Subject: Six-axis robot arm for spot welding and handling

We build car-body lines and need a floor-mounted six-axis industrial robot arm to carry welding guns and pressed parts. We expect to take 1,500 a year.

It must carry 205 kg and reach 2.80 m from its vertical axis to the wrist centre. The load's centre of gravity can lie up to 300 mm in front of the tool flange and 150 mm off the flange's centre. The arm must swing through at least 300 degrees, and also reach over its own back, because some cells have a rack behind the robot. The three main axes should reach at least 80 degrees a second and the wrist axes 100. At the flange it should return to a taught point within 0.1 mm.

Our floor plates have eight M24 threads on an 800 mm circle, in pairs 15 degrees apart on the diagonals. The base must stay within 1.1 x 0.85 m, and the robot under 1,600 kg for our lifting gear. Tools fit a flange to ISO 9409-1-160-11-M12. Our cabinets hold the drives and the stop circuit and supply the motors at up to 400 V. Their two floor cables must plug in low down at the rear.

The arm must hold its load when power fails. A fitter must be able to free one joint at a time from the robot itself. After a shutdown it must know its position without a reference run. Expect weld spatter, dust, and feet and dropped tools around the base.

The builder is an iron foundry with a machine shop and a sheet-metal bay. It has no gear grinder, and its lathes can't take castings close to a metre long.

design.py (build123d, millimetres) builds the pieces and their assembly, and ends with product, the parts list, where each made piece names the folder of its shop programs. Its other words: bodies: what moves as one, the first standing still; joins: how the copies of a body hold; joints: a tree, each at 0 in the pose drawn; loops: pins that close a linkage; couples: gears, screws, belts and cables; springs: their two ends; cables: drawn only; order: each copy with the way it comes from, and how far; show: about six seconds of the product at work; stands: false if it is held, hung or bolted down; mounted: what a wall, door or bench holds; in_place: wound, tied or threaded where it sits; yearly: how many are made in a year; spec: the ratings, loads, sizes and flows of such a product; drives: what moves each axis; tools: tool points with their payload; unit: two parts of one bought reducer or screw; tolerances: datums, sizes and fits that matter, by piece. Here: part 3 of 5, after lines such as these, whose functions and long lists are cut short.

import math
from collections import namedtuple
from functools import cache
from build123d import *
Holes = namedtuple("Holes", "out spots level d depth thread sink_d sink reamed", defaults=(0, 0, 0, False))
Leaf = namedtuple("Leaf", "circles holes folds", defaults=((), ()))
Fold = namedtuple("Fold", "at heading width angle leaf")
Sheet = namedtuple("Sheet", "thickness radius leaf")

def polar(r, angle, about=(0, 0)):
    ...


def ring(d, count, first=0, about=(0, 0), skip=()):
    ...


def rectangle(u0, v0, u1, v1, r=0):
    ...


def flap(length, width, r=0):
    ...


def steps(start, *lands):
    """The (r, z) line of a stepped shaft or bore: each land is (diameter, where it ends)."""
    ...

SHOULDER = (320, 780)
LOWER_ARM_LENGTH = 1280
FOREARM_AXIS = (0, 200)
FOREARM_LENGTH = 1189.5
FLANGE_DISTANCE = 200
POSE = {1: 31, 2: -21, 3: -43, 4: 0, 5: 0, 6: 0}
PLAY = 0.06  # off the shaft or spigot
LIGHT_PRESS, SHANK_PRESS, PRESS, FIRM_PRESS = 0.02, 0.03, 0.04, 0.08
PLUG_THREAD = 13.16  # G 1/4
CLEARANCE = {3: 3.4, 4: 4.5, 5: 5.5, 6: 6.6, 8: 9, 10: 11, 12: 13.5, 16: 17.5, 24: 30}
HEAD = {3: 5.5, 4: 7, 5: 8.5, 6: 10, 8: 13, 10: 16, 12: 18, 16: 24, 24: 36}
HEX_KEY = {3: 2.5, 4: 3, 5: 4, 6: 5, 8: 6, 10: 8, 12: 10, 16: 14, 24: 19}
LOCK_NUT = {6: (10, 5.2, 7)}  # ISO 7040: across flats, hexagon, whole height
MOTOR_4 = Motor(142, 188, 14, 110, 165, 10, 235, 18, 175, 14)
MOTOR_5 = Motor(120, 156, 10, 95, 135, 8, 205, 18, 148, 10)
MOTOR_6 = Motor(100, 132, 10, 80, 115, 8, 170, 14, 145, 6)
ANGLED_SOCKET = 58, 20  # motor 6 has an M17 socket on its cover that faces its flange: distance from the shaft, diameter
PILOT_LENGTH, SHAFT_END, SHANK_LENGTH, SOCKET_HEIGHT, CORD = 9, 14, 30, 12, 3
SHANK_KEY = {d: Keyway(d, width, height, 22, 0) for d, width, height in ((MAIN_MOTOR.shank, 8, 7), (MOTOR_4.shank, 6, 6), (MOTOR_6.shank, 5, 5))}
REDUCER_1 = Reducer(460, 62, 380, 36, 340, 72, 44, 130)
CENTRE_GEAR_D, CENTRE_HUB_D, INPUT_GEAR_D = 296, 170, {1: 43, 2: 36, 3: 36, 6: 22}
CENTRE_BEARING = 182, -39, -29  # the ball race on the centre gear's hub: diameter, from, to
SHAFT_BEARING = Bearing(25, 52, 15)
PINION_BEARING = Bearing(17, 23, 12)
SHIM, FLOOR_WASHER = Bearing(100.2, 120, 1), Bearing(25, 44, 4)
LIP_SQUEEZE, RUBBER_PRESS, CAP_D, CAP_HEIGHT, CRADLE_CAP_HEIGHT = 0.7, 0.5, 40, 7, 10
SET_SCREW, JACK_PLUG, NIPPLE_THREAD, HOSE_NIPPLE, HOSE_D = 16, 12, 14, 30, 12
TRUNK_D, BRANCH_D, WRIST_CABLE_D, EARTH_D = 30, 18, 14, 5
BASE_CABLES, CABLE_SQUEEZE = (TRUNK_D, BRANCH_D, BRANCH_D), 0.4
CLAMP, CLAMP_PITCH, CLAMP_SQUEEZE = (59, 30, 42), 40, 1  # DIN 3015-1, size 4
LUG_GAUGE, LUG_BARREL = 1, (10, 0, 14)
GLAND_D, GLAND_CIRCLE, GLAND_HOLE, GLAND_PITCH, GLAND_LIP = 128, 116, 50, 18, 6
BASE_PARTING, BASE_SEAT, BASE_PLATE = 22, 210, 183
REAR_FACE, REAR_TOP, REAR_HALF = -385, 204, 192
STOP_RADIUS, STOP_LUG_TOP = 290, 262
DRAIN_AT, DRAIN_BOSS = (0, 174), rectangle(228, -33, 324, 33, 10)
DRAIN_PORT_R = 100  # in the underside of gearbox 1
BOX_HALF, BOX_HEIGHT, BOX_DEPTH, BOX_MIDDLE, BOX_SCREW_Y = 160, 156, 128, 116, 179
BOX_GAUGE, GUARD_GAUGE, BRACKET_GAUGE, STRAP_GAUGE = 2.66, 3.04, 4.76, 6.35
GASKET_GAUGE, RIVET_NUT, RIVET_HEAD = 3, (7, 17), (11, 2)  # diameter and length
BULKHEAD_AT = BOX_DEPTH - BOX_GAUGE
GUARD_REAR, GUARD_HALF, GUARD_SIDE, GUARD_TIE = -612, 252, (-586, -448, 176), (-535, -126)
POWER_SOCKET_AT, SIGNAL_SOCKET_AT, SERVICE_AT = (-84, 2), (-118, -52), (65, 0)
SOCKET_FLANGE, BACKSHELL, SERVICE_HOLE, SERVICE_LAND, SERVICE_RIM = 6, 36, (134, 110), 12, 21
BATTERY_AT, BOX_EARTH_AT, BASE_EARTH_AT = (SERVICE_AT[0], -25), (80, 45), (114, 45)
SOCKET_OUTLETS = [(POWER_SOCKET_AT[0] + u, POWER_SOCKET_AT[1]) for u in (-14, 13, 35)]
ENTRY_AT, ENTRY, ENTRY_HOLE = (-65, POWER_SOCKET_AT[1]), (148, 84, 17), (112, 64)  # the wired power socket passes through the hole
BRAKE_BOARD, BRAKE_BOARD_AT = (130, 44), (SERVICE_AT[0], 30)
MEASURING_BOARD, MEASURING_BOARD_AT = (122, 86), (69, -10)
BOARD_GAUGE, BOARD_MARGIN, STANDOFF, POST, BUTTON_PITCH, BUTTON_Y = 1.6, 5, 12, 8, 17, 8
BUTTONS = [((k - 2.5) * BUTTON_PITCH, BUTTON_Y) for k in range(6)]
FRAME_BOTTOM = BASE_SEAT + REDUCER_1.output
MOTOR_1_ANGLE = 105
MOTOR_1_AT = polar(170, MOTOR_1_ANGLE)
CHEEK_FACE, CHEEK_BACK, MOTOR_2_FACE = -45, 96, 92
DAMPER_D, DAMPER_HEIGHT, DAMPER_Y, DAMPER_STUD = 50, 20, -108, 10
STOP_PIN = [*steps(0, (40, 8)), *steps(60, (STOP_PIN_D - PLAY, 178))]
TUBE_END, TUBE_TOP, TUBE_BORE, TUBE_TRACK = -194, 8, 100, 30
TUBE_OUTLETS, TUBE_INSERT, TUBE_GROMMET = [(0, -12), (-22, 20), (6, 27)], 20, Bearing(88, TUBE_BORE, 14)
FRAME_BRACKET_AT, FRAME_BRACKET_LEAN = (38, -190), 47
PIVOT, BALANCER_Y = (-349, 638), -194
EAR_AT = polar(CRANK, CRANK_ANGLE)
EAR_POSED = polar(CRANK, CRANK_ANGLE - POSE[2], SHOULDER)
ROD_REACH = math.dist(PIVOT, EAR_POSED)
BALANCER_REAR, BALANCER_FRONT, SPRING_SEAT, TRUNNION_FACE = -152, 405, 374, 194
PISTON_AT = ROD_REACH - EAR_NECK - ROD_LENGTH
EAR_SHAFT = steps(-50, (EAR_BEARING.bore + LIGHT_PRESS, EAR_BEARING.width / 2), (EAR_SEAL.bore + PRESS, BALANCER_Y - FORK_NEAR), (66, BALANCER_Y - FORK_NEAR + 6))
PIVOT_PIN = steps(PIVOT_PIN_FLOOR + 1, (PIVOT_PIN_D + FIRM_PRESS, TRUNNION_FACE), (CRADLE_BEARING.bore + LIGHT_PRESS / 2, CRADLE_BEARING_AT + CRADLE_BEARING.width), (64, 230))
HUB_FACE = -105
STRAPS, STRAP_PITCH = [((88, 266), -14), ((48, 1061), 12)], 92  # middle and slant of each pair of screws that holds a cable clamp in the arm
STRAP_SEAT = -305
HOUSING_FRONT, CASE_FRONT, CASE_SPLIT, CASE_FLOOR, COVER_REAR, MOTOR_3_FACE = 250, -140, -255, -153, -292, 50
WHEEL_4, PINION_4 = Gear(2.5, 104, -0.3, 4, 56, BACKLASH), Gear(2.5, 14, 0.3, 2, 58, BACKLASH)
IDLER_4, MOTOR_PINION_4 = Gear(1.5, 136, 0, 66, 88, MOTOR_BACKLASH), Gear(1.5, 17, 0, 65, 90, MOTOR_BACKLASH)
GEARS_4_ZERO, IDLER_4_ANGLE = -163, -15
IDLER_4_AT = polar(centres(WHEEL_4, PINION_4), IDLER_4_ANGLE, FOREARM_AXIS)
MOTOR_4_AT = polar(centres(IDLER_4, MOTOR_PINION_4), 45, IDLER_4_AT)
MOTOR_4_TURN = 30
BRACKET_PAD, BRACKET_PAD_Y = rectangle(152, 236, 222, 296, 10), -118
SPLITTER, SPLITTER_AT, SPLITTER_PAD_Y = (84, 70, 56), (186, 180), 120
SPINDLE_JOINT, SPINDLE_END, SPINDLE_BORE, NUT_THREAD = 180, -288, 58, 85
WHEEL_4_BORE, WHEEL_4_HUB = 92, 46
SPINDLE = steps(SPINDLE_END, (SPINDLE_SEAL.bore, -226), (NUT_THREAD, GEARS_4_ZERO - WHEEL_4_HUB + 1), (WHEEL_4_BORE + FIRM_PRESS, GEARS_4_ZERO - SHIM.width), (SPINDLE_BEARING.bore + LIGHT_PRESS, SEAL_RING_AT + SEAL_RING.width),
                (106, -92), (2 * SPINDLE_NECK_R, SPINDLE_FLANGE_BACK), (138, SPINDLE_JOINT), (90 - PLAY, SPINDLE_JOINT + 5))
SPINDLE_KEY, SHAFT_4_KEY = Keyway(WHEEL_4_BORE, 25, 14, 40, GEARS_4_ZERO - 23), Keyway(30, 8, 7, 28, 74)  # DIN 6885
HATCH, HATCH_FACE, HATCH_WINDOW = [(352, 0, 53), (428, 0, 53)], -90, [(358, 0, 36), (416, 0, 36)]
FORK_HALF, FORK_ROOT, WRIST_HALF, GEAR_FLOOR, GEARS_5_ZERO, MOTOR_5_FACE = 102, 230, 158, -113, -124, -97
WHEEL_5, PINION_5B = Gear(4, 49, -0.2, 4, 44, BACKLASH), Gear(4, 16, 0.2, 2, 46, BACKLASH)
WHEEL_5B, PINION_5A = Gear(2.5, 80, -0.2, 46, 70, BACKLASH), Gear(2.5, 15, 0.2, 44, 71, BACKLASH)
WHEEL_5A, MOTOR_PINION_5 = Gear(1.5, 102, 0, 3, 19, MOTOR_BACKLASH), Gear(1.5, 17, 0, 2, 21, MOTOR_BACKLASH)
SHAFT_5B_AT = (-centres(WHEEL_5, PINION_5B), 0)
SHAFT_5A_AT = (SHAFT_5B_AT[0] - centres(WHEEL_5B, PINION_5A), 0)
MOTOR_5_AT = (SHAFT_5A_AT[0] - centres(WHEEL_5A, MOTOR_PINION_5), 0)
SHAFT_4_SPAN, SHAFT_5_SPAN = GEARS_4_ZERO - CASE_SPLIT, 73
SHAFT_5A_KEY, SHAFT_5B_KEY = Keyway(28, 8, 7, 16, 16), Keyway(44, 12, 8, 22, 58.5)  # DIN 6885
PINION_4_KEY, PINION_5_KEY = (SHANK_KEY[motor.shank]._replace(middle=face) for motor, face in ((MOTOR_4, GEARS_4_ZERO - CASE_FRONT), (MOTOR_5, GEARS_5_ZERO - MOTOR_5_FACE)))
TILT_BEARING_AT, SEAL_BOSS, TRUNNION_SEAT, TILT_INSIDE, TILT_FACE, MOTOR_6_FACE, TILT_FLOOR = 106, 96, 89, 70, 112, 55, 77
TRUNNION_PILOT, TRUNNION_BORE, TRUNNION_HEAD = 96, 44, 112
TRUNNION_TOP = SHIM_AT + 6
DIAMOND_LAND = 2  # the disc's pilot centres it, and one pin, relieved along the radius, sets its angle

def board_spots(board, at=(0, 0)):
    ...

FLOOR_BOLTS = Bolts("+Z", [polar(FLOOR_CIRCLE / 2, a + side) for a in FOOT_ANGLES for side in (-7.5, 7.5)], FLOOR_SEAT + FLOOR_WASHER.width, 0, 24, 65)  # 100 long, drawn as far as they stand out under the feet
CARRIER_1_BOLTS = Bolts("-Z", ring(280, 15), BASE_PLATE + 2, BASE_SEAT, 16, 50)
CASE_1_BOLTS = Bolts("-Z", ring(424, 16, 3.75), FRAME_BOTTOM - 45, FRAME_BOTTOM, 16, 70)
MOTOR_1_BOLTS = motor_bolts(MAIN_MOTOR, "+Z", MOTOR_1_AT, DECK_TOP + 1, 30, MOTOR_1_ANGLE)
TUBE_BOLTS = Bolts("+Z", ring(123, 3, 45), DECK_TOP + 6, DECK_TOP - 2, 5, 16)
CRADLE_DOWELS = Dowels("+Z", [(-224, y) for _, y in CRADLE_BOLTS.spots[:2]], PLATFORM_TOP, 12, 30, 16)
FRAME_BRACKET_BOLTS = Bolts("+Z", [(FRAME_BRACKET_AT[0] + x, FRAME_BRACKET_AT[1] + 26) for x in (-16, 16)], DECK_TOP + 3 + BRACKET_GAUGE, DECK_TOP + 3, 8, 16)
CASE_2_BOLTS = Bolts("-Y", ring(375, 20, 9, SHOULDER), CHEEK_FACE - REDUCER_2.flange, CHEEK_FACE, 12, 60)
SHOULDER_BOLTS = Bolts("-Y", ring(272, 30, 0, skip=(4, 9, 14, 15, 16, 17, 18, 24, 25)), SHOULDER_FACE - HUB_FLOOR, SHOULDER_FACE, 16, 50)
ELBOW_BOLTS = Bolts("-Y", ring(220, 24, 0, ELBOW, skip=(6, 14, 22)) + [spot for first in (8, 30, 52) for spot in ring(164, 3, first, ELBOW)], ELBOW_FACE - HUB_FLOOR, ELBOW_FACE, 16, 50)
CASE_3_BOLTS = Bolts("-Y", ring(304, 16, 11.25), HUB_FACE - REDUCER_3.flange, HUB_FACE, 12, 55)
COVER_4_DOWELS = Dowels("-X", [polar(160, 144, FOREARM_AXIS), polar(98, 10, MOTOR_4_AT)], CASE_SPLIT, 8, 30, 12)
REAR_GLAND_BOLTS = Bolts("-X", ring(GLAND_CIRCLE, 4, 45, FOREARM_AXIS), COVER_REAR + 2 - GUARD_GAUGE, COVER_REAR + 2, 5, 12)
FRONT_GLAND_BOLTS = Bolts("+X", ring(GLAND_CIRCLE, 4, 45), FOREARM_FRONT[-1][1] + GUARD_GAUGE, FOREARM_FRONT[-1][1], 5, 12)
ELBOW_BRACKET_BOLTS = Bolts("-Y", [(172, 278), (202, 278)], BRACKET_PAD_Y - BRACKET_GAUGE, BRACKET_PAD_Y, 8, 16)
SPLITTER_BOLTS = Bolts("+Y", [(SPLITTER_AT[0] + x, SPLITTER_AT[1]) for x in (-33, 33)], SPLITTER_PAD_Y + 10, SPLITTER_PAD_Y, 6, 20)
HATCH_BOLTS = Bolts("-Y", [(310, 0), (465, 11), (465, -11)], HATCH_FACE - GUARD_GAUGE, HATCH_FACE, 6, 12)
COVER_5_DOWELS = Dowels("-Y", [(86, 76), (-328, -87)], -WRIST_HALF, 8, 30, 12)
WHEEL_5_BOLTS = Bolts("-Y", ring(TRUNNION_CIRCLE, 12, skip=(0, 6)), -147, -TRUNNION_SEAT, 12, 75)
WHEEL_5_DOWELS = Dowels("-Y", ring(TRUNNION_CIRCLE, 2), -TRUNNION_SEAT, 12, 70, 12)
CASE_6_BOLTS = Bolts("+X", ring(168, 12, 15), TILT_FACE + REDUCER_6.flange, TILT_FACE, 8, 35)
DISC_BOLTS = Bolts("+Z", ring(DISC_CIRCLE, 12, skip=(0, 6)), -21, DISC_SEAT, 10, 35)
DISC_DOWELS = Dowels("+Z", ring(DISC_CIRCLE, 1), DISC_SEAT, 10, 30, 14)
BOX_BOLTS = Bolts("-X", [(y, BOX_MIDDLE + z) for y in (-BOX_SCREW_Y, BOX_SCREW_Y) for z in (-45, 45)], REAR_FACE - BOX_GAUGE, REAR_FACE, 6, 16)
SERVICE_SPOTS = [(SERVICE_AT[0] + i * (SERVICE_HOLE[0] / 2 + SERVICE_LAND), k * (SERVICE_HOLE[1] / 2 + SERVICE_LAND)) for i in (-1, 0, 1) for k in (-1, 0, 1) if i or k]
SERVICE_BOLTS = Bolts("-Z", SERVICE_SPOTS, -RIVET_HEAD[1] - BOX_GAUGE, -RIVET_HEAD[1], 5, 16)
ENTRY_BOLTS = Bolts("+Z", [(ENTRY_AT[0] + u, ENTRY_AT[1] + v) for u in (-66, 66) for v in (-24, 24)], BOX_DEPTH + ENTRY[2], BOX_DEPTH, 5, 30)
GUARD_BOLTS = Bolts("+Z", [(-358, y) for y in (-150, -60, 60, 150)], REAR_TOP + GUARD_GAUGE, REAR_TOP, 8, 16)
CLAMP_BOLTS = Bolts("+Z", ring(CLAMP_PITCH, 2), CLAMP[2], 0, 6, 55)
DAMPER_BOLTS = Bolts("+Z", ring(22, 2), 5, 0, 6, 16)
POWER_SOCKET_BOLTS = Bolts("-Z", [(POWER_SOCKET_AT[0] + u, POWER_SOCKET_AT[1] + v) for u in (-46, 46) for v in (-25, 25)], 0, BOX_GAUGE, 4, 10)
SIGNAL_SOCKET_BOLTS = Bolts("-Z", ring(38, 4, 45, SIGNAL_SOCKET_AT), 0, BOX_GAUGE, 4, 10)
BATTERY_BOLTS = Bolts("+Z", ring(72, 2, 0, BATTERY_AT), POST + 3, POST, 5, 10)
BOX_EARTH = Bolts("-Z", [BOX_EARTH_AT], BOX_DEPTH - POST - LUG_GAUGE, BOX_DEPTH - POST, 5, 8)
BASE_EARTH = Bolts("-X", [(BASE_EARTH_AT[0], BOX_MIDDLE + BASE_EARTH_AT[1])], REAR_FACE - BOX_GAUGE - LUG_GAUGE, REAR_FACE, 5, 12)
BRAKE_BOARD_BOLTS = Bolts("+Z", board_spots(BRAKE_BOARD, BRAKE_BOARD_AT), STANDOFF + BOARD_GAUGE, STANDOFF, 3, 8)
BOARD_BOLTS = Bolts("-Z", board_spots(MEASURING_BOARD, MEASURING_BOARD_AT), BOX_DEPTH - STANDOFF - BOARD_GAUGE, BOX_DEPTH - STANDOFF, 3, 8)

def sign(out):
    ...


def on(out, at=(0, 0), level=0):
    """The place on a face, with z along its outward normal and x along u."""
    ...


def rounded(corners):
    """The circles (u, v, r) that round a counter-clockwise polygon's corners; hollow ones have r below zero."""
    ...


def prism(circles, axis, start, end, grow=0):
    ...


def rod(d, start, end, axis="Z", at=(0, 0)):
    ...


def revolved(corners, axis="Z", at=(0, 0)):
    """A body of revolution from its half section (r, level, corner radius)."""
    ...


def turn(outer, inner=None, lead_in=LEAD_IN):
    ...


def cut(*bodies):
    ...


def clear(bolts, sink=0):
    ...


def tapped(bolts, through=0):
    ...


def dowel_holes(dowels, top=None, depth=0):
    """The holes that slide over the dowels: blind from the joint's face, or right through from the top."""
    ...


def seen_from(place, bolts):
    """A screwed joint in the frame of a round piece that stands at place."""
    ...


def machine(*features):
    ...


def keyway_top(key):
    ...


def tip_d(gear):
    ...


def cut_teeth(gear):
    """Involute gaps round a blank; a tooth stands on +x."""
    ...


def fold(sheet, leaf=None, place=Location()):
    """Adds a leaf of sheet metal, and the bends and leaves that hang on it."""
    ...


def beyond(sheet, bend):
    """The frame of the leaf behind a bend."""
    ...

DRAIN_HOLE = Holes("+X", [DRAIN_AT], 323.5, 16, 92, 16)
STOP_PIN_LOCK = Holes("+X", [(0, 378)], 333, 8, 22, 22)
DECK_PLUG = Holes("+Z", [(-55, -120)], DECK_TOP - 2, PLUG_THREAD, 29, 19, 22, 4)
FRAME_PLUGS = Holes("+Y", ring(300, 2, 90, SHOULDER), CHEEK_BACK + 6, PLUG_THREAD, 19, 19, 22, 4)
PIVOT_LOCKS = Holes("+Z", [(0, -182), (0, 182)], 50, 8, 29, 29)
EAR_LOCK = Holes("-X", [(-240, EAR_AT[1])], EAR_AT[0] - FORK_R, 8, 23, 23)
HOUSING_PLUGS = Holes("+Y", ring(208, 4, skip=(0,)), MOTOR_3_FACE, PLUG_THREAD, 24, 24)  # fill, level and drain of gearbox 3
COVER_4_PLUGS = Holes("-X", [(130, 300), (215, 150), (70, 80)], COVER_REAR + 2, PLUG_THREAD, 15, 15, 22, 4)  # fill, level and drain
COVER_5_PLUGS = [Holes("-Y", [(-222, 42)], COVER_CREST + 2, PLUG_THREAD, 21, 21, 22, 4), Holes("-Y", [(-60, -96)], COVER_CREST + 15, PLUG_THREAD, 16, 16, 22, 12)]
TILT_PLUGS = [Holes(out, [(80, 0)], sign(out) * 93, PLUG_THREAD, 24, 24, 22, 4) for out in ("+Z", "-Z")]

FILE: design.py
JOURNAL, PINION_JOURNAL = SHAFT_BEARING.bore + LIGHT_PRESS / 2, PINION_BEARING.bore - PLAY / 2


def between_bearings(span, *lands):
    return steps(1 - SHAFT_BEARING.width, (JOURNAL, 0), *lands, (JOURNAL, span + SHAFT_BEARING.width - 1))


def on_motor(motor, face, *lands):
    return steps(face + SHAFT_END - SHANK_LENGTH + 1, (motor.shank + SHANK_PRESS, face + SHAFT_END), *lands)


def rim(gear):
    return tip_d(gear), gear.end


WHEEL_4_BLANK = steps(SHIM.width, (SHIM.d, WHEEL_4.start), rim(WHEEL_4)), steps(SHIM.width, (WHEEL_4_BORE, WHEEL_4_HUB), (228, WHEEL_4.end))
IDLER_4_BLANK = steps(PINION_4.end, (52, IDLER_4.start), rim(IDLER_4)), steps(PINION_4.end, (SHAFT_4_KEY.shaft_d, IDLER_4.end))
SHAFT_4_BLANK = between_bearings(SHAFT_4_SPAN, (30, PINION_4.start), rim(PINION_4), (SHAFT_4_KEY.shaft_d + PRESS, SHAFT_4_SPAN))
MOTOR_PINION_4_BLANK = on_motor(MOTOR_4, GEARS_4_ZERO - CASE_FRONT, (21.5, MOTOR_PINION_4.start), rim(MOTOR_PINION_4), (PINION_JOURNAL, SHAFT_4_SPAN + PINION_BEARING.width + 1))
WHEEL_5_BLANK = steps(WHEEL_5.start, rim(WHEEL_5)), steps(WHEEL_5.start, (TRUNNION_HEAD, TRUNNION_TOP + GEARS_5_ZERO), (CAP_D, GEARS_5_ZERO - WHEEL_5_BOLTS.seat), (154, WHEEL_5.end))
WHEEL_5B_BLANK = steps(WHEEL_5B.start, rim(WHEEL_5B)), steps(WHEEL_5B.start, (SHAFT_5B_KEY.shaft_d, WHEEL_5B.end))
WHEEL_5A_BLANK = steps(WHEEL_5A.start, rim(WHEEL_5A), (44, PINION_5A.start)), steps(WHEEL_5A.start, (SHAFT_5A_KEY.shaft_d, PINION_5A.start))
SHAFT_5B_BLANK = between_bearings(SHAFT_5_SPAN, (30, PINION_5B.start), rim(PINION_5B), (SHAFT_5B_KEY.shaft_d + FIRM_PRESS, WHEEL_5B.end + 1), (32, SHAFT_5_SPAN))
SHAFT_5A_BLANK = between_bearings(SHAFT_5_SPAN, (SHAFT_5A_KEY.shaft_d + PRESS, PINION_5A.start), rim(PINION_5A), (30, SHAFT_5_SPAN))
MOTOR_PINION_5_BLANK = on_motor(MOTOR_5, GEARS_5_ZERO - MOTOR_5_FACE, (21.5, MOTOR_PINION_5.start), rim(MOTOR_PINION_5))
WHEEL_5_HOLES = [clear(seen_from(on("-Y", level=GEARS_5_ZERO), WHEEL_5_BOLTS)), dowel_holes(WHEEL_5_DOWELS._replace(out="+Z"), GEARS_5_ZERO - WHEEL_5_BOLTS.seat, -TRUNNION_TOP - WHEEL_5_BOLTS.seat)]
# The webs' holes save weight and take the puller's legs.
WEB_HOLES = {gear: Holes("-Z", ring(circle, count, 180 / count), gear.start, d, gear.end - gear.start + 1)
             for gear, circle, count, d in ((WHEEL_4, 180, 10, 40), (IDLER_4, 128, 8, 40), (WHEEL_5B, 130, 8, 40), (WHEEL_5A, 96, 8, 25))}


def keyed_wheel(blank, gear, key):
    with BuildPart() as wheel:
        turn(*blank)
        with BuildSketch(Plane.XY.offset(blank[1][0][1])):
            Rectangle(keyway_top(key), key.width, align=(Align.MIN, Align.CENTER))
        extrude(amount=blank[1][-1][1] - blank[1][0][1], mode=Mode.SUBTRACT)
        machine(WEB_HOLES[gear])
        cut_teeth(gear)
    return wheel.part


def toothed(outer, inner, gear, *features):
    with BuildPart() as piece:
        turn(outer, inner)
        cut_teeth(gear)
        if features:
            machine(*features)
    return piece.part


def make_wheel_4():
    return keyed_wheel(WHEEL_4_BLANK, WHEEL_4, SPINDLE_KEY)


def make_idler_wheel_4():
    return keyed_wheel(IDLER_4_BLANK, IDLER_4, SHAFT_4_KEY)


def make_pinion_shaft_4():
    return toothed(SHAFT_4_BLANK, None, PINION_4, SHAFT_4_KEY)


def make_motor_pinion_4():
    return toothed(MOTOR_PINION_4_BLANK, None, MOTOR_PINION_4, PINION_4_KEY)


def make_wheel_5():
    return toothed(*WHEEL_5_BLANK, WHEEL_5, *WHEEL_5_HOLES)


def make_idler_wheel_5b():
    return keyed_wheel(WHEEL_5B_BLANK, WHEEL_5B, SHAFT_5B_KEY)


def make_idler_wheel_5a():
    return keyed_wheel(WHEEL_5A_BLANK, WHEEL_5A, SHAFT_5A_KEY)


def make_pinion_shaft_5b():
    return toothed(SHAFT_5B_BLANK, None, PINION_5B, SHAFT_5B_KEY)


def make_pinion_shaft_5a():
    return toothed(SHAFT_5A_BLANK, None, PINION_5A, SHAFT_5A_KEY)


def make_motor_pinion_5():
    return toothed(MOTOR_PINION_5_BLANK, None, MOTOR_PINION_5, PINION_5_KEY)


# ================================================================ sheet metal and boards
def pierced(spots, d):
    return [[(*at, d / 2)] for at in spots]


def window(at, size, r=3):
    return rounded(rectangle(at[0] - size[0] / 2, at[1] - size[1] / 2, at[0] + size[0] / 2, at[1] + size[1] / 2, r))


def box_holes(bolts):
    return pierced([(y, z - BOX_MIDDLE) for y, z in bolts.spots], CLEARANCE[bolts.size])


def clamp_holes(place):
    return pierced([tuple((place * Pos(*at)).position)[:2] for at in CLAMP_BOLTS.spots], CLEARANCE[CLAMP_BOLTS.size])


BEND_R, BRACKET_R, STANDOFF_D, POST_D, SIGNAL_SOCKET_D, POWER_SOCKET_HOLE = 3, 5, 4.2, 7.1, 24, (96, 38)
BOX_CORNER = BOX_GAUGE + BEND_R
BOX_U, BOX_V = BOX_HALF - BOX_CORNER, BOX_HEIGHT / 2 - BOX_GAUGE
BOX_CUTOUTS = [window(POWER_SOCKET_AT, POWER_SOCKET_HOLE), *pierced([SIGNAL_SOCKET_AT], SIGNAL_SOCKET_D), *pierced(POWER_SOCKET_BOLTS.spots + SIGNAL_SOCKET_BOLTS.spots, CLEARANCE[4]),
               window(SERVICE_AT, SERVICE_HOLE), *pierced(SERVICE_SPOTS, RIVET_NUT[0])]
# Box, lids and bulkhead are welded tight all round and stay on the base with the harness; battery, boards and earth screws are reached by the service cover.
BOX = Sheet(BOX_GAUGE, BEND_R, Leaf(rectangle(-BOX_U, -BOX_V, BOX_U, BOX_V), BOX_CUTOUTS, [Fold(polar(BOX_U, a), a, 2 * BOX_V, 90, Leaf(flap(BULKHEAD_AT - BOX_CORNER, 2 * BOX_V))) for a in (0, 180)]))
BOX_LID = Sheet(BOX_GAUGE, BEND_R, Leaf(rounded([(-BOX_HALF, 0, BOX_CORNER), (BOX_HALF, 0, BOX_CORNER), (BOX_HALF, BULKHEAD_AT, 0), (-BOX_HALF, BULKHEAD_AT, 0)])))
BULKHEAD = Sheet(BOX_GAUGE, BEND_R, Leaf(window((0, 0), (2 * BOX_SCREW_Y + 20, BOX_HEIGHT + 16), 5),
                                         [window(ENTRY_AT, ENTRY_HOLE), *pierced(ENTRY_BOLTS.spots, RIVET_NUT[0]), *pierced(BOARD_BOLTS.spots, STANDOFF_D), *pierced(BOX_EARTH.spots, POST_D),
                                          *box_holes(BOX_BOLTS), *box_holes(BASE_EARTH)]))
SERVICE_OUTLINE = window(SERVICE_AT, [size + 2 * SERVICE_RIM for size in SERVICE_HOLE], 9)
SERVICE_COVER = Sheet(BOX_GAUGE, BEND_R, Leaf(SERVICE_OUTLINE, [*pierced(SERVICE_SPOTS, CLEARANCE[5]), *pierced(BATTERY_BOLTS.spots, POST_D), *pierced(BRAKE_BOARD_BOLTS.spots, STANDOFF_D),
                                                                *pierced([(BRAKE_BOARD_AT[0] - u, BRAKE_BOARD_AT[1] + v) for u, v in BUTTONS], CLEARANCE[6])]))
BOX_GASKET = Sheet(GASKET_GAUGE, BEND_R, Leaf(SERVICE_OUTLINE, [window(SERVICE_AT, SERVICE_HOLE), *pierced(SERVICE_SPOTS, RIVET_HEAD[0] + 0.5)]))  # closed-cell EPDM

GUARD_EDGE = GUARD_HALF - GUARD_GAUGE - BEND_R
GUARD_PLAN = [(GUARD_REAR, 4 - GUARD_EDGE, 6), (GUARD_SIDE[0], -GUARD_EDGE, 0), (GUARD_SIDE[1], -GUARD_EDGE, 0), (-340, -172, 10)]
GUARD = Sheet(GUARD_GAUGE, BEND_R, Leaf(rounded(GUARD_PLAN + [(x, -y, r) for x, y, r in GUARD_PLAN[::-1]]), pierced([*GUARD_BOLTS.spots, GUARD_TIE], CLEARANCE[8]),
                                        [Fold((sum(GUARD_SIDE[:2]) / 2, side * GUARD_EDGE), side * 90, GUARD_SIDE[1] - GUARD_SIDE[0], -90, Leaf(flap(GUARD_SIDE[2], GUARD_SIDE[1] - GUARD_SIDE[0], 5))) for side in (-1, 1)]))

FRAME_CLAMP_ON = Pos(150, 100, BRACKET_GAUGE) * Rot(0, 0, 33 - 90)
FRAME_BRACKET_LEG = Fold((0, 0), -90, 60, FRAME_BRACKET_LEAN, Leaf(rounded([(0, -30, 0), (22, -30, 10), (146, 62, 6), (158, 52, 4), (187, 72, 5), (139, 146, 5), (110, 127, 4), (114, 106, 6), (22, 30, 10), (0, 30, 0)]),
                                                                   clamp_holes(FRAME_CLAMP_ON)))
FRAME_BRACKET = Sheet(BRACKET_GAUGE, BRACKET_R, Leaf(rounded([(-30, 0, 0), (30, 0, 0), (30, 40, 8), (-30, 40, 8)]),
                                                     pierced([(x - FRAME_BRACKET_AT[0], y - FRAME_BRACKET_AT[1]) for x, y in FRAME_BRACKET_BOLTS.spots], CLEARANCE[8]), [FRAME_BRACKET_LEG]))
ELBOW_CLAMP_ON = Pos(32, 0, BRACKET_GAUGE) * Rot(0, 0, -90)
ELBOW_BRACKET_SHELF = Fold((187, 330), 90, 76, -90, Leaf(flap(50, 76, 6), clamp_holes(ELBOW_CLAMP_ON)))
ELBOW_BRACKET = Sheet(BRACKET_GAUGE, BRACKET_R, Leaf(rounded([(157, 262, 6), (217, 262, 6), (225, 300, 10), (225, 330, 0), (149, 330, 0), (149, 300, 10)]), pierced(ELBOW_BRACKET_BOLTS.spots, CLEARANCE[8]), [ELBOW_BRACKET_SHELF]))
FRAME_CLAMP_PLACE, ELBOW_CLAMP_PLACE = beyond(FRAME_BRACKET, FRAME_BRACKET_LEG) * FRAME_CLAMP_ON, beyond(ELBOW_BRACKET, ELBOW_BRACKET_SHELF) * ELBOW_CLAMP_ON

HATCH_PLATE = Sheet(GUARD_GAUGE, BEND_R, Leaf(HATCH, pierced(HATCH_BOLTS.spots, CLEARANCE[6])))
GLAND_PLATE = Sheet(GUARD_GAUGE, BEND_R, Leaf([(0, 0, GLAND_D / 2)], [*pierced([(0, 0)], GLAND_HOLE), *pierced(FRONT_GLAND_BOLTS.spots, CLEARANCE[5])]))
CLAMP_STRAP = Sheet(STRAP_GAUGE, BRACKET_R, Leaf(window((0, 0), (STRAP_PITCH + 20, CLAMP[1]), 6)))
STRAP_THREADS = tapped(CLAMP_BOLTS._replace(spots=CLAMP_BOLTS.spots + ring(STRAP_PITCH, 2), face=STRAP_GAUGE), STRAP_GAUGE)


def from_sheet(sheet, *features):
    with BuildPart() as piece:
        fold(sheet)
        if features:
            machine(*features)
    return piece.part


def make_connector_box():
    return from_sheet(BOX)


def make_box_lid():
    return from_sheet(BOX_LID)


def make_service_cover():
    return from_sheet(SERVICE_COVER)


def make_box_gasket():
    return from_sheet(BOX_GASKET)


def make_bulkhead():
    return from_sheet(BULKHEAD)


def make_connector_guard():
    return from_sheet(GUARD)


def make_hatch():
    return from_sheet(HATCH_PLATE)


def make_gland_plate():
    return from_sheet(GLAND_PLATE)


def make_clamp_strap():
    return from_sheet(CLAMP_STRAP, STRAP_THREADS)


def make_frame_bracket():
    return from_sheet(FRAME_BRACKET)


def make_elbow_bracket():
    return from_sheet(ELBOW_BRACKET)


def bare_board(size):
    with BuildPart() as board:
        with BuildSketch():
            Rectangle(*size)
            with Locations(*board_spots(size)):
                Circle(1.6, mode=Mode.SUBTRACT)
        extrude(amount=BOARD_GAUGE)
    return board.part


def make_brake_release_board():
    return bare_board(BRAKE_BOARD)


def make_measurement_board():
    return bare_board(MEASURING_BOARD)


# ================================================================ bought pieces
@cache
def make_cap_screw(size, length):
    with BuildPart() as screw:
        turn(steps(-length, (size, 0), (HEAD[size], size)), lead_in=0.04 * size)
        with BuildSketch(Plane.XY.offset(size)):
            RegularPolygon(HEX_KEY[size] / 2, 6, major_radius=False)
        extrude(amount=-0.55 * size, mode=Mode.SUBTRACT)
    return screw.part


@cache
def make_oil_plug():
    with BuildPart() as plug:
        turn(steps(-11, (PLUG_THREAD, 0), (19, 5)))
        with BuildSketch(Plane.XY.offset(5)):
            RegularPolygon(3, 6, major_radius=False)
        extrude(amount=-7, mode=Mode.SUBTRACT)
    return plug.part


@cache
def make_set_screw(size, length):
    with BuildPart() as screw:
        turn(steps(-length, (size, 0)))
        with BuildSketch():
            RegularPolygon(size / 4, 6, major_radius=False)
        extrude(amount=-size / 2, mode=Mode.SUBTRACT)
    return screw.part


@cache
def make_plain_ring(bore_d, d, width):
    """A washer, shim, standoff, tube or needle cup."""
    with BuildPart() as plain_ring:
        with BuildSketch():
            Circle(d / 2)
            Circle(bore_d / 2, mode=Mode.SUBTRACT)
        extrude(amount=width)
    return plain_ring.part


@cache
def make_nut(size):
    flats, hexagon, height = LOCK_NUT[size]
    with BuildPart() as nut:
        with BuildSketch():
            RegularPolygon(flats / 2, 6, major_radius=False)
        extrude(amount=hexagon)
        add(rod(0.9 * flats, hexagon, height))
        cut(rod(size, 0, height))
    return nut.part


@cache
def make_rivet_nut():  # the bulge that grips behind the sheet is left off
    (d, length), (head_d, head) = RIVET_NUT, RIVET_HEAD
    with BuildPart() as nut:
        turn(steps(-length, (d + PRESS, 0), (head_d, head)), lead_in=0.3)
        cut(rod(SERVICE_BOLTS.size, 2 - length, head))
    return nut.part


@cache
def make_dowel(d, length):
    with BuildPart() as dowel:
        turn(steps(0, (d, length)), lead_in=0.8)
    return dowel.part


def make_diamond_pin(d, length, shank):
    """Four flats at 30 degrees leave the head two lands, along y."""
    half = DIAMOND_LAND / 2 + math.sqrt(d**2 - DIAMOND_LAND**2) / 2 * math.tan(math.radians(30))
    tip = half / math.tan(math.radians(30))
    with BuildPart() as pin:
        add(make_dowel(d, length))
        cut(rod(3 * d, shank, length) - prism([(half, 0, 0), (0, tip, 0), (-half, 0, 0), (0, -tip, 0)], "Z", shank, length))
    return pin.part


@cache
def make_earth_lug():
    with BuildPart() as lug:
        add([prism([(0, 0, 5), (*LUG_BARREL[:2], 4)], "Z", 0, LUG_GAUGE), rod(EARTH_D + 1, 0, LUG_BARREL[2], "Z", LUG_BARREL[:2])])
        cut(rod(5.3, 0, LUG_GAUGE))
    return lug.part


def race(bearing, share):
    return bearing.bore + share * (bearing.d - bearing.bore)


@cache
def make_inner_ring(bearing):
    """The inner ring with its cage of balls or rollers."""
    with BuildPart() as inner:
        turn(steps(0, (race(bearing, 0.32), 0.25 * bearing.width), (race(bearing, 0.8), 0.75 * bearing.width), (race(bearing, 0.32), bearing.width)), steps(0, (bearing.bore, bearing.width)))
    return inner.part


@cache
def make_outer_ring(bearing):
    with BuildPart() as outer:
        turn(steps(0, (bearing.d, bearing.width)), steps(0, (race(bearing, 0.66), 0.25 * bearing.width - 0.05), (race(bearing, 0.8) + 0.1, 0.75 * bearing.width + 0.05), (race(bearing, 0.66), bearing.width)))
    return outer.part


@cache
def make_lip_seal(seal):
    """The lip and its steep flank are at z = 0, the side of the oil or grease."""
    with BuildPart() as lip_seal:
        turn(steps(0, (seal.d + RUBBER_PRESS, seal.width)), [(seal.bore / 2 + 3, 0), (seal.bore / 2 - LIP_SQUEEZE, 2), (seal.bore / 2 - LIP_SQUEEZE, 3), (seal.bore / 2 + 1, seal.width)])
    return lip_seal.part


@cache
def make_bush(bush, press=PRESS):
    with BuildPart() as plain_bush:
        turn(steps(0, (bush.d + press, bush.width)), steps(0, (bush.bore, bush.width)))
    return plain_bush.part


@cache
def make_cap(d, height):
    with BuildPart() as cap:
        turn(steps(0, (d + RUBBER_PRESS, height)))
        cut(rod(d - 6, 0, height - 2))
    return cap.part


def o_ring_bore(pilot):
    return pilot - 1.6 * CORD


def o_ring_groove(pilot, level):
    return revolved(rectangle(o_ring_bore(pilot) / 2, level - 2, pilot / 2 + 1, level + 2))


@cache
def make_o_ring(pilot):
    with BuildPart() as o_ring:
        Torus((o_ring_bore(pilot) + CORD) / 2, CORD / 2)
    return o_ring.part


@cache
def make_key(key):
    with BuildPart() as parallel_key:
        with BuildSketch(Plane.YZ):
            SlotOverall(key.length - 0.1, key.width - 0.02, rotation=90)
        extrude(amount=key.height)
    return parallel_key.part


def make_lock_nut():
    with BuildPart() as nut:
        turn(steps(0, (110, 16)), steps(0, (NUT_THREAD, 16)))
        with PolarLocations(55, 4):
            Box(7, 8, 40, mode=Mode.SUBTRACT)
    return nut.part


@cache
def make_damper():
    with BuildPart() as damper:
        turn(steps(-10, (DAMPER_STUD, 0), (DAMPER_D, DAMPER_HEIGHT)))
    return damper.part


@cache
def make_block_damper(size):
    with BuildPart() as damper:
        Box(*size, align=(Align.CENTER, Align.CENTER, Align.MIN))
        fillet(damper.edges().filter_by(Axis.Z), 3)
        machine(clear(DAMPER_BOLTS, size[2]))
    return damper.part


def hexagon_fitting(line, flats, height, bore_d):
    with BuildPart() as fitting:
        turn(line, steps(line[0][1], (bore_d, line[-1][1])), 0.4)
        with BuildSketch():
            RegularPolygon(flats / 2, 6, major_radius=False)
            Circle(bore_d / 2, mode=Mode.SUBTRACT)
        extrude(amount=height)
    return fitting.part


def make_hose_nipple():
    return hexagon_fitting(steps(-11, (PLUG_THREAD, 0), (HOSE_D, HOSE_NIPPLE)), 19, 6, 8)


def make_drain_outlet():
    return hexagon_fitting(steps(-HOSE_NIPPLE, (HOSE_D, -12), (DRAIN_HOLE.d, 20)), 32, 8, 8)


def make_grease_nipple():
    return hexagon_fitting(steps(-8, (NIPPLE_THREAD, 0), (5, 7), (6.5, 11)), 17, 4, 2)


def make_drain_cap():
    with BuildPart() as cap:
        turn([*steps(8, (52, 26)), (20, 32)])
        cut(rod(DRAIN_HOLE.d, 8, 23))
    return cap.part


def make_cable_entry():
    with BuildPart() as entry:
        add(prism(window(ENTRY_AT, ENTRY, 6), "Z", BOX_DEPTH, ENTRY_BOLTS.seat))
        cut(*(rod(d - CABLE_SQUEEZE, BOX_DEPTH, ENTRY_BOLTS.seat, "Z", at) for d, at in zip(BASE_CABLES, SOCKET_OUTLETS)))
        cut(*(rod(RIVET_HEAD[0] + 1, BOX_DEPTH, BOX_DEPTH + RIVET_HEAD[1], "Z", at) for at in ENTRY_BOLTS.spots))
        machine(clear(ENTRY_BOLTS))
    return entry.part


def make_tube_insert():
    with BuildPart() as insert:
        turn(steps(-TUBE_INSERT, (TUBE_BORE + RUBBER_PRESS, 0), (TUBE_BORE + 8, 2)))
        cut(*(rod(d - CABLE_SQUEEZE, -TUBE_INSERT, 2, "Z", at) for d, at in zip(BASE_CABLES, TUBE_OUTLETS)))
    return insert.part


@cache
def make_gland_grommet():
    with BuildPart() as grommet:
        turn(steps(-1.5, (GLAND_HOLE + 4, 0), (GLAND_HOLE + RUBBER_PRESS, GUARD_GAUGE), (GLAND_HOLE + 10, GUARD_GAUGE + GLAND_LIP)))
        cut(*(rod(WRIST_CABLE_D - CABLE_SQUEEZE, -2, GUARD_GAUGE + GLAND_LIP, "Z", at) for at in ring(GLAND_PITCH, 2)))
    return grommet.part


def make_bumper():
    with BuildPart() as bumper:
        turn([*steps(-10, (10, 0)), (24, 0), (24, 6), (21, 16)])
    return bumper.part

@cache
def make_cable_clamp():  # its two shells are drawn shut, as one
    with BuildPart() as clamp:
        Box(*CLAMP, align=(Align.CENTER, Align.CENTER, Align.MIN))
        fillet(clamp.edges().filter_by(Axis.Z), 6)
        r, half = (TRUNK_D - CLAMP_SQUEEZE) / 2, CLAMP[1] / 2
        cut(revolved([(0, -half), (r + 2, -half), (r, 5 - half, 6), (r, half - 5, 6), (r + 2, half), (0, half)], "Y", (0, CLAMP[2] / 2)))
        machine(clear(CLAMP_BOLTS))
    return clamp.part


def make_cable_tie():
    pair = [(0, side * GLAND_PITCH / 2, WRIST_CABLE_D / 2) for side in (-1, 1)]
    with BuildPart() as tie:
        add([prism(pair, "Z", -6, 6, 2), prism(rounded(rectangle(WRIST_CABLE_D / 2, -4, 34, 4, 2)), "Z", -6, 6)])
        cut(*(rod(WRIST_CABLE_D - CABLE_SQUEEZE, -6, 6, "Z", circle[:2]) for circle in pair))
    return tie.part


def make_splitter():
    with BuildPart() as splitter:
        Box(SPLITTER[0], 24, SPLITTER_BOLTS.seat - SPLITTER_BOLTS.face, align=(Align.CENTER, Align.CENTER, Align.MIN))
        add(prism(rounded(rectangle(-25, -SPLITTER[1] / 2, 25, SPLITTER[1] / 2, 4)), "Z", 0, SPLITTER[2]))
        machine(clear(seen_from(on("+Y", SPLITTER_AT, SPLITTER_PAD_Y), SPLITTER_BOLTS)))
    return splitter.part


POWER_SOCKET_THREADS, SIGNAL_SOCKET_THREADS = (tapped(seen_from(Pos(*at), bolts), SOCKET_FLANGE) for at, bolts in ((POWER_SOCKET_AT, POWER_SOCKET_BOLTS), (SIGNAL_SOCKET_AT, SIGNAL_SOCKET_BOLTS)))


def make_power_socket():
    with BuildPart() as socket:
        add(prism(window((0, 0), POWER_SOCKET_HOLE, 4), "Z", -30, BACKSHELL, -0.5))
        add(prism(window((0, 0), (106, 60), 4), "Z", BOX_GAUGE, BOX_GAUGE + SOCKET_FLANGE))
        cut(prism(rectangle(-44, -15, 44, 15), "Z", -30, -16))
        machine(POWER_SOCKET_THREADS)
    return socket.part


def make_signal_socket():
    with BuildPart() as socket:
        turn(steps(-22, (SIGNAL_SOCKET_D - 0.6, 16)))
        add(prism(rounded(rectangle(-19, -19, 19, 19, 4)), "Z", BOX_GAUGE, BOX_GAUGE + SOCKET_FLANGE))
        cut(rod(SIGNAL_SOCKET_D - 4, -22, -12))
        machine(SIGNAL_SOCKET_THREADS)
    return socket.part


def make_battery():
    with BuildPart() as battery:
        add(prism(rounded(rectangle(-43, -10, 43, 10, 4)), "Z", BATTERY_BOLTS.face - BOX_GAUGE, BATTERY_BOLTS.seat - BOX_GAUGE))
        add(prism(rounded(rectangle(-29, -27, 29, 27, 4)), "Z", 0, 30))
        machine(clear(seen_from(Pos(*BATTERY_AT, BOX_GAUGE), BATTERY_BOLTS)))
    return battery.part


HEADER_HEIGHT = 9
BRAKE_HEADER, RESOLVER_HEADER, LINK_HEADER, BATTERY_HEADER = ((0, -13), 8), ((11, 36), 17), ((-38, -36), 3), ((-38, 36), 3)  # place and pins in a row


@cache
def make_header(pins):
    with BuildPart() as header:
        Box(2.54 * pins + 7.6, 8.9, HEADER_HEIGHT, align=(Align.CENTER, Align.CENTER, Align.MIN))
        with Locations((0, 4.45, HEADER_HEIGHT)):
            Box(4.5, 2, 12, mode=Mode.SUBTRACT)
    return header.part


def make_brake_header():
    with BuildPart() as header:
        Box(3 * BRAKE_HEADER[1] + 3.7, 7.4, HEADER_HEIGHT, align=(Align.CENTER, Align.CENTER, Align.MIN))
        with Locations((0, 4.4, HEADER_HEIGHT - 2)):
            Box(1.4, 1.4, 2)
    return header.part


BUTTON_BODY, BUTTON_BUSH, BUTTON_TOP = STANDOFF - BOX_GAUGE, STANDOFF + 5, STANDOFF + 9


@cache
def make_button():
    with BuildPart() as button:
        Box(9, 7, BUTTON_BODY, align=(Align.CENTER, Align.CENTER, Align.MIN))
        add([rod(6, 0, BUTTON_BUSH), rod(3, 0, BUTTON_TOP)])
    return button.part


@cache
def make_button_boot():
    with BuildPart() as boot:
        turn(steps(STANDOFF, (13, BUTTON_BUSH + 2), (9, BUTTON_TOP + 1.5)))
        cut(rod(6, STANDOFF, BUTTON_TOP))
    return boot.part


# A servo motor: z = 0 is its flange face and the shaft points to -z.
def motor_levels(motor):
    """Where the magnets start and end, where the brake starts and ends, and where the cover begins."""
    return 24, round(0.56 * motor.length), round(0.62 * motor.length), motor.length - 48, motor.length - 30


def shaft_d(motor):
    return motor.shank + 14


def motor_section(motor, level):
    with BuildSketch(Plane.XY.offset(level)) as section:
        Rectangle(motor.square - 4, motor.square - 4)
        flats = motor.circle - HEAD[motor.screw] - 4
        Rectangle(flats, flats, rotation=45, mode=Mode.INTERSECT)
        fillet(section.vertices(), 8)
    return section.sketch


@cache
def make_stator(motor):
    magnets, magnets_end, brake, _, cover = motor_levels(motor)
    with BuildPart() as stator:
        with BuildSketch():
            Rectangle(motor.square, motor.square)
            Circle(motor.corner / 2, mode=Mode.INTERSECT)
            with Locations(*ring(motor.circle, 4, 45)):
                Circle(CLEARANCE[motor.screw] / 2, mode=Mode.SUBTRACT)
        extrude(amount=motor.flange)
        extrude(motor_section(motor, motor.flange), amount=cover - motor.flange)
        add(rod(motor.pilot - PLAY, -PILOT_LENGTH, 0))
        if motor != MOTOR_6:
            add(rod(26, motor.square / 2 - 4, motor.square / 2 + SOCKET_HEIGHT, "X", (0, motor.socket)))
        cut(o_ring_groove(motor.pilot, -PILOT_LENGTH / 2), rod(shaft_d(motor) + 0.1, -PILOT_LENGTH, cover), rod(motor.square / 2 + 2, magnets, magnets_end), rod(0.7 * motor.square, brake, cover))
    return stator.part


@cache
def make_rotor(motor):
    magnets, magnets_end, *_, cover = motor_levels(motor)
    with BuildPart() as rotor:
        turn(steps(-SHAFT_END, (shaft_d(motor), magnets + 0.1), (motor.square / 2, magnets_end - 0.1), (shaft_d(motor), cover + 2)))
        key, floor = SHANK_KEY[motor.shank], SHANK_LENGTH - SHAFT_END
        cut(rod(motor.shank, -SHAFT_END, floor), prism(flap(keyway_top(key), key.width), "Z", -SHAFT_END, floor))
    return rotor.part


@cache
def make_brake(motor):
    _, _, start, end, _ = motor_levels(motor)
    with BuildPart() as brake:
        turn(steps(start, (0.7 * motor.square, end - 6), (0.6 * motor.square, end)), steps(start, (shaft_d(motor) + 1, end)))
    return brake.part


@cache
def make_resolver(motor):
    *_, start, end = motor_levels(motor)
    with BuildPart() as resolver:
        turn(steps(start, (shaft_d(motor) + 26, end)), steps(start, (shaft_d(motor) + 1, end)))
    return resolver.part


@cache
def make_motor_cover(motor):
    start = motor_levels(motor)[-1]
    with BuildPart() as cover:
        extrude(motor_section(motor, start), amount=motor.length - start - 3)
        fillet(cover.edges().group_by(Axis.Z)[-1], 4)
        with Locations(*((*at, motor.length - 3) for at in ring(0.8 * motor.square, 8, 22.5))):
            Cylinder(HEAD[5] / 2, 6)
        if motor == MOTOR_6:
            x, d = ANGLED_SOCKET
            add([rod(d - 1, motor.socket, motor.length - 4, "Z", (x, 0)), rod(d - 4, x - d, x, "X", (0, motor.socket + d / 2))])
        cut(rod(0.7 * motor.square, start, motor.length - 7))
    return cover.part


# A cycloidal reducer: z = 0 is the face of its case flange and the output points to +z.
def main_bearings(reducer):
    return reducer.output_d + 14, 8 - reducer.spigot, reducer.flange - 8


def make_reducer_case(reducer, holes):
    d, start, end = main_bearings(reducer)
    with BuildPart() as case:
        turn(steps(-reducer.spigot, (reducer.spigot_d - PLAY, 0), (reducer.flange_d, reducer.flange)), steps(-reducer.spigot, (reducer.output_d + 2, start - 0.1), (d + 0.2, end + 0.1), (reducer.output_d + 2, reducer.flange)))
        cut(o_ring_groove(reducer.spigot_d, -PILOT_LENGTH / 2))
        machine(holes)
    return case.part


def make_reducer_output(reducer, bolts, room_d, room_depth, *features):
    d, start, end = main_bearings(reducer)
    with BuildPart() as output:
        turn(steps(-reducer.back, (reducer.output_d - 28, -reducer.spigot), (reducer.output_d, start), (d, end), (reducer.output_d - PLAY, reducer.output)))
        cut(rod(room_d, -reducer.back, room_depth - reducer.back))
        if reducer.bore:
            cut(rod(reducer.bore, -reducer.back, reducer.output), rod(CENTRE_BEARING[0] + 0.2, CENTRE_BEARING[1] - 0.1, CENTRE_BEARING[2] + 0.1))
        machine(tapped(bolts), *features)
    return output.part


def make_input_gear(motor, d, start, width):
    with BuildPart() as gear:
        turn(steps(-start - width, (d, -start), (motor.shank + 6, -SHAFT_END), (motor.shank + SHANK_PRESS, SHANK_LENGTH - SHAFT_END - 1)))
        machine(SHANK_KEY[motor.shank])
    return gear.part


def make_centre_gear():
    with BuildPart() as gear:
        (d, start, end), top = CENTRE_BEARING, 19.9 - REDUCER_1.back
        turn(steps(-82, (CENTRE_GEAR_D, -56), (CENTRE_HUB_D, start), (d, end), (CENTRE_HUB_D, top)), steps(-82, (REDUCER_1.bore, top)))
    return gear.part


# ================================================================ places
FRAME = Pos(0, 0, FLOOR_BOLTS.length - FLOOR_BOLTS.seat)
BASE = FRAME * Rot(0, 0, -POSE[1])
LOWER = FRAME * Pos(SHOULDER[0], 0, SHOULDER[1]) * Rot(0, POSE[2], 0)
UPPER = LOWER * Pos(0, 0, LOWER_ARM_LENGTH) * Rot(0, POSE[3], 0)
FORE = UPPER * Pos(0, *FOREARM_AXIS) * Rot(POSE[4], 0, 0)
HAND = FORE * Pos(FOREARM_LENGTH, 0, 0)
TILT = HAND * Rot(0, POSE[5], 0)
DISC = TILT * Rot(POSE[6], 0, 0) * on("+X", level=FLANGE_DISTANCE)
BALANCER = FRAME * Pos(PIVOT[0], BALANCER_Y, PIVOT[1]) * Rot(0, -math.degrees(math.atan2(EAR_POSED[1] - PIVOT[1], EAR_POSED[0] - PIVOT[0])), 0)
EAR = BALANCER * Pos(ROD_REACH, 0, 0)
GUIDE_PLACE, PISTON_PLACE = BALANCER * on("+X", level=BALANCER_FRONT), BALANCER * on("+X", level=PISTON_AT)
PANEL = BASE * on("+X", (0, BOX_MIDDLE), REAR_FACE - BOX_DEPTH)
SERVICE_PLACE = PANEL * Pos(0, 0, SERVICE_BOLTS.seat)
BRAKE_BOARD_PLACE = SERVICE_PLACE * Pos(*BRAKE_BOARD_AT, BRAKE_BOARD_BOLTS.seat) * Rot(0, 180, 0)
MEASURING_BOARD_PLACE = PANEL * on("-Z", MEASURING_BOARD_AT, BOARD_BOLTS.face)
FRAME_BRACKET_PLACE, ELBOW_BRACKET_PLACE = FRAME * on("+Z", FRAME_BRACKET_AT, FRAME_BRACKET_BOLTS.face), UPPER * on("-Y", level=BRACKET_PAD_Y)
STRAP_PLACES = [LOWER * on("+Y", at, STRAP_SEAT) * Rot(0, 0, 180 - slant) for at, slant in STRAPS]
CLAMPS = [FRAME_BRACKET_PLACE * FRAME_CLAMP_PLACE, ELBOW_BRACKET_PLACE * ELBOW_CLAMP_PLACE, *(place * Pos(0, 0, STRAP_GAUGE) for place in STRAP_PLACES)]
GLANDS = [UPPER * on("-X", FOREARM_AXIS, REAR_GLAND_BOLTS.face), FORE * on("+X", level=FRONT_GLAND_BOLTS.face)]
TUBE_PLACE, LINER_PLACE = FRAME * Pos(0, 0, TUBE_BOLTS.face), FORE * on("-X", level=SPINDLE[-1][1])
NIPPLE_PLACE, OUTLET_PLACE = BASE * on("-Z", (DRAIN_PORT_R, 0), BASE_SEAT), BASE * on("+X", DRAIN_AT, DRAIN_HOLE.level)
GEARBOX = {1: FRAME * on("-Z", level=FRAME_BOTTOM), 2: FRAME * on("-Y", SHOULDER, CHEEK_FACE), 3: UPPER * on("-Y", level=HUB_FACE), 6: TILT * on("+X", level=TILT_FACE)}
MOTOR = {1: FRAME * on("+Z", MOTOR_1_AT, MOTOR_1_BOLTS.face) * Rot(0, 0, MOTOR_1_ANGLE + 90), 2: FRAME * on("+Y", SHOULDER, MOTOR_2_FACE) * Rot(0, 0, 180), 3: UPPER * on("+Y", level=MOTOR_3_FACE),
         4: UPPER * on("+X", MOTOR_4_AT, CASE_FRONT) * Rot(0, 0, MOTOR_4_TURN), 5: HAND * on("+Y", MOTOR_5_AT, MOTOR_5_FACE) * Rot(0, 0, 180), 6: TILT * on("-X", level=MOTOR_6_FACE)}
MAIN_MOTORS = [MOTOR[1], MOTOR[2], MOTOR[3]]
IN_GROOVE = Pos(0, 0, -PILOT_LENGTH / 2)
CASE_BOLTS = {n: seen_from(link.inverse() * GEARBOX[n], bolts) for n, link, bolts in ((1, FRAME, CASE_1_BOLTS), (2, FRAME, CASE_2_BOLTS), (3, UPPER, CASE_3_BOLTS), (6, TILT, CASE_6_BOLTS))}
OUTPUT = {**GEARBOX, 1: BASE * on("-Z", level=FRAME_BOTTOM)}
DRAIN_PORT = Holes("+Z", [(DRAIN_PORT_R, 0)], REDUCER_1.output, PLUG_THREAD, 30, 14)
DRAIN_WAY = Holes("-X", [(0, REDUCER_1.output - 23)], REDUCER_1.bore / 2, 8, DRAIN_PORT_R - REDUCER_1.bore / 2)  # from just above the tube's seal
OUTPUT_BOLTS = {n: seen_from(link.inverse() * OUTPUT[n], bolts) for n, link, bolts in ((1, BASE, CARRIER_1_BOLTS), (2, LOWER, SHOULDER_BOLTS), (3, LOWER, ELBOW_BOLTS), (6, DISC, DISC_BOLTS))}


def in_mesh(wheel_place, wheel, pinion_place, pinion):
    """The pinion's place, turned so that its teeth stand in the wheel's gaps."""
    seen = wheel_place.inverse() * pinion_place
    toward = math.degrees(math.atan2(seen.position.Y, seen.position.X))
    return wheel_place * Pos(seen.position) * Rot(0, 0, toward + 180 + (180 + toward * wheel.teeth) / pinion.teeth)


WHEEL_4_PLACE, WHEEL_5_PLACE = FORE * on("-X", level=GEARS_4_ZERO), TILT * on("-Y", level=GEARS_5_ZERO)
SHAFT_4 = in_mesh(WHEEL_4_PLACE, WHEEL_4, UPPER * on("-X", IDLER_4_AT, GEARS_4_ZERO), PINION_4)
INPUT_4 = in_mesh(SHAFT_4, IDLER_4, UPPER * on("-X", MOTOR_4_AT, GEARS_4_ZERO), MOTOR_PINION_4)
SHAFT_5B = in_mesh(WHEEL_5_PLACE, WHEEL_5, HAND * on("-Y", SHAFT_5B_AT, GEARS_5_ZERO), PINION_5B)
SHAFT_5A = in_mesh(SHAFT_5B, WHEEL_5B, HAND * on("-Y", SHAFT_5A_AT, GEARS_5_ZERO), PINION_5A)
INPUT_5 = in_mesh(SHAFT_5A, WHEEL_5A, HAND * on("-Y", MOTOR_5_AT, GEARS_5_ZERO), MOTOR_PINION_5)
ROTOR = {**MOTOR, **{n: place * on("-Z", level=key.middle) for n, place, key in ((4, INPUT_4, PINION_4_KEY), (5, INPUT_5, PINION_5_KEY))}}
SHAFT_BEARINGS = [shaft * Pos(0, 0, z) for shaft, span in ((SHAFT_4, SHAFT_4_SPAN), (SHAFT_5A, SHAFT_5_SPAN), (SHAFT_5B, SHAFT_5_SPAN)) for z in (-SHAFT_BEARING.width, span)]
OIL_PLUGS = [link * on(holes.out, at, holes.level) for link, *plugs in ((FRAME, DECK_PLUG, FRAME_PLUGS), (UPPER, HOUSING_PLUGS, COVER_4_PLUGS), (HAND, *COVER_5_PLUGS), (TILT, *TILT_PLUGS)) for holes in plugs for at in holes.spots]
RIVET_NUTS = [PANEL * on(bolts.out, at, level) for bolts, level in ((SERVICE_BOLTS, 0), (ENTRY_BOLTS, BOX_DEPTH)) for at in bolts.spots]
POSTS, STANDOFFS = ([*(SERVICE_PLACE * Pos(*at) for at in on_cover.spots), *(PANEL * on("-Z", at, BOX_DEPTH) for at in on_bulkhead.spots)]
                    for on_cover, on_bulkhead in ((BATTERY_BOLTS, BOX_EARTH), (BRAKE_BOARD_BOLTS, BOARD_BOLTS)))
SET_SCREWS = [link * on(holes.out, at, tip + sign(holes.out) * SET_SCREW) for link, holes, tip in (
    (FRAME, STOP_PIN_LOCK, STOP_RADIUS + STOP_PIN[-1][0]), (LOWER, EAR_LOCK, EAR_AT[0] - EAR_SHAFT[2][0]), (BALANCER, PIVOT_LOCKS, PIVOT_PIN[0][0])) for at in holes.spots]
DOWELS = {"Cradle dowel": ("frame", FRAME, CRADLE_DOWELS), "Gear case dowel": ("arm housing", UPPER, COVER_4_DOWELS), "Gear cover dowel": ("forearm", HAND, COVER_5_DOWELS),
          "Wheel 5 dowel": ("tilt housing", TILT, WHEEL_5_DOWELS), "Disc dowel": ("tool disc", DISC, DISC_DOWELS)}
LUGS = [link * on(bolts.out, bolts.spots[0], bolts.seat - sign(bolts.out) * LUG_GAUGE) for link, bolts in ((BASE, BASE_EARTH), (PANEL, BOX_EARTH))]
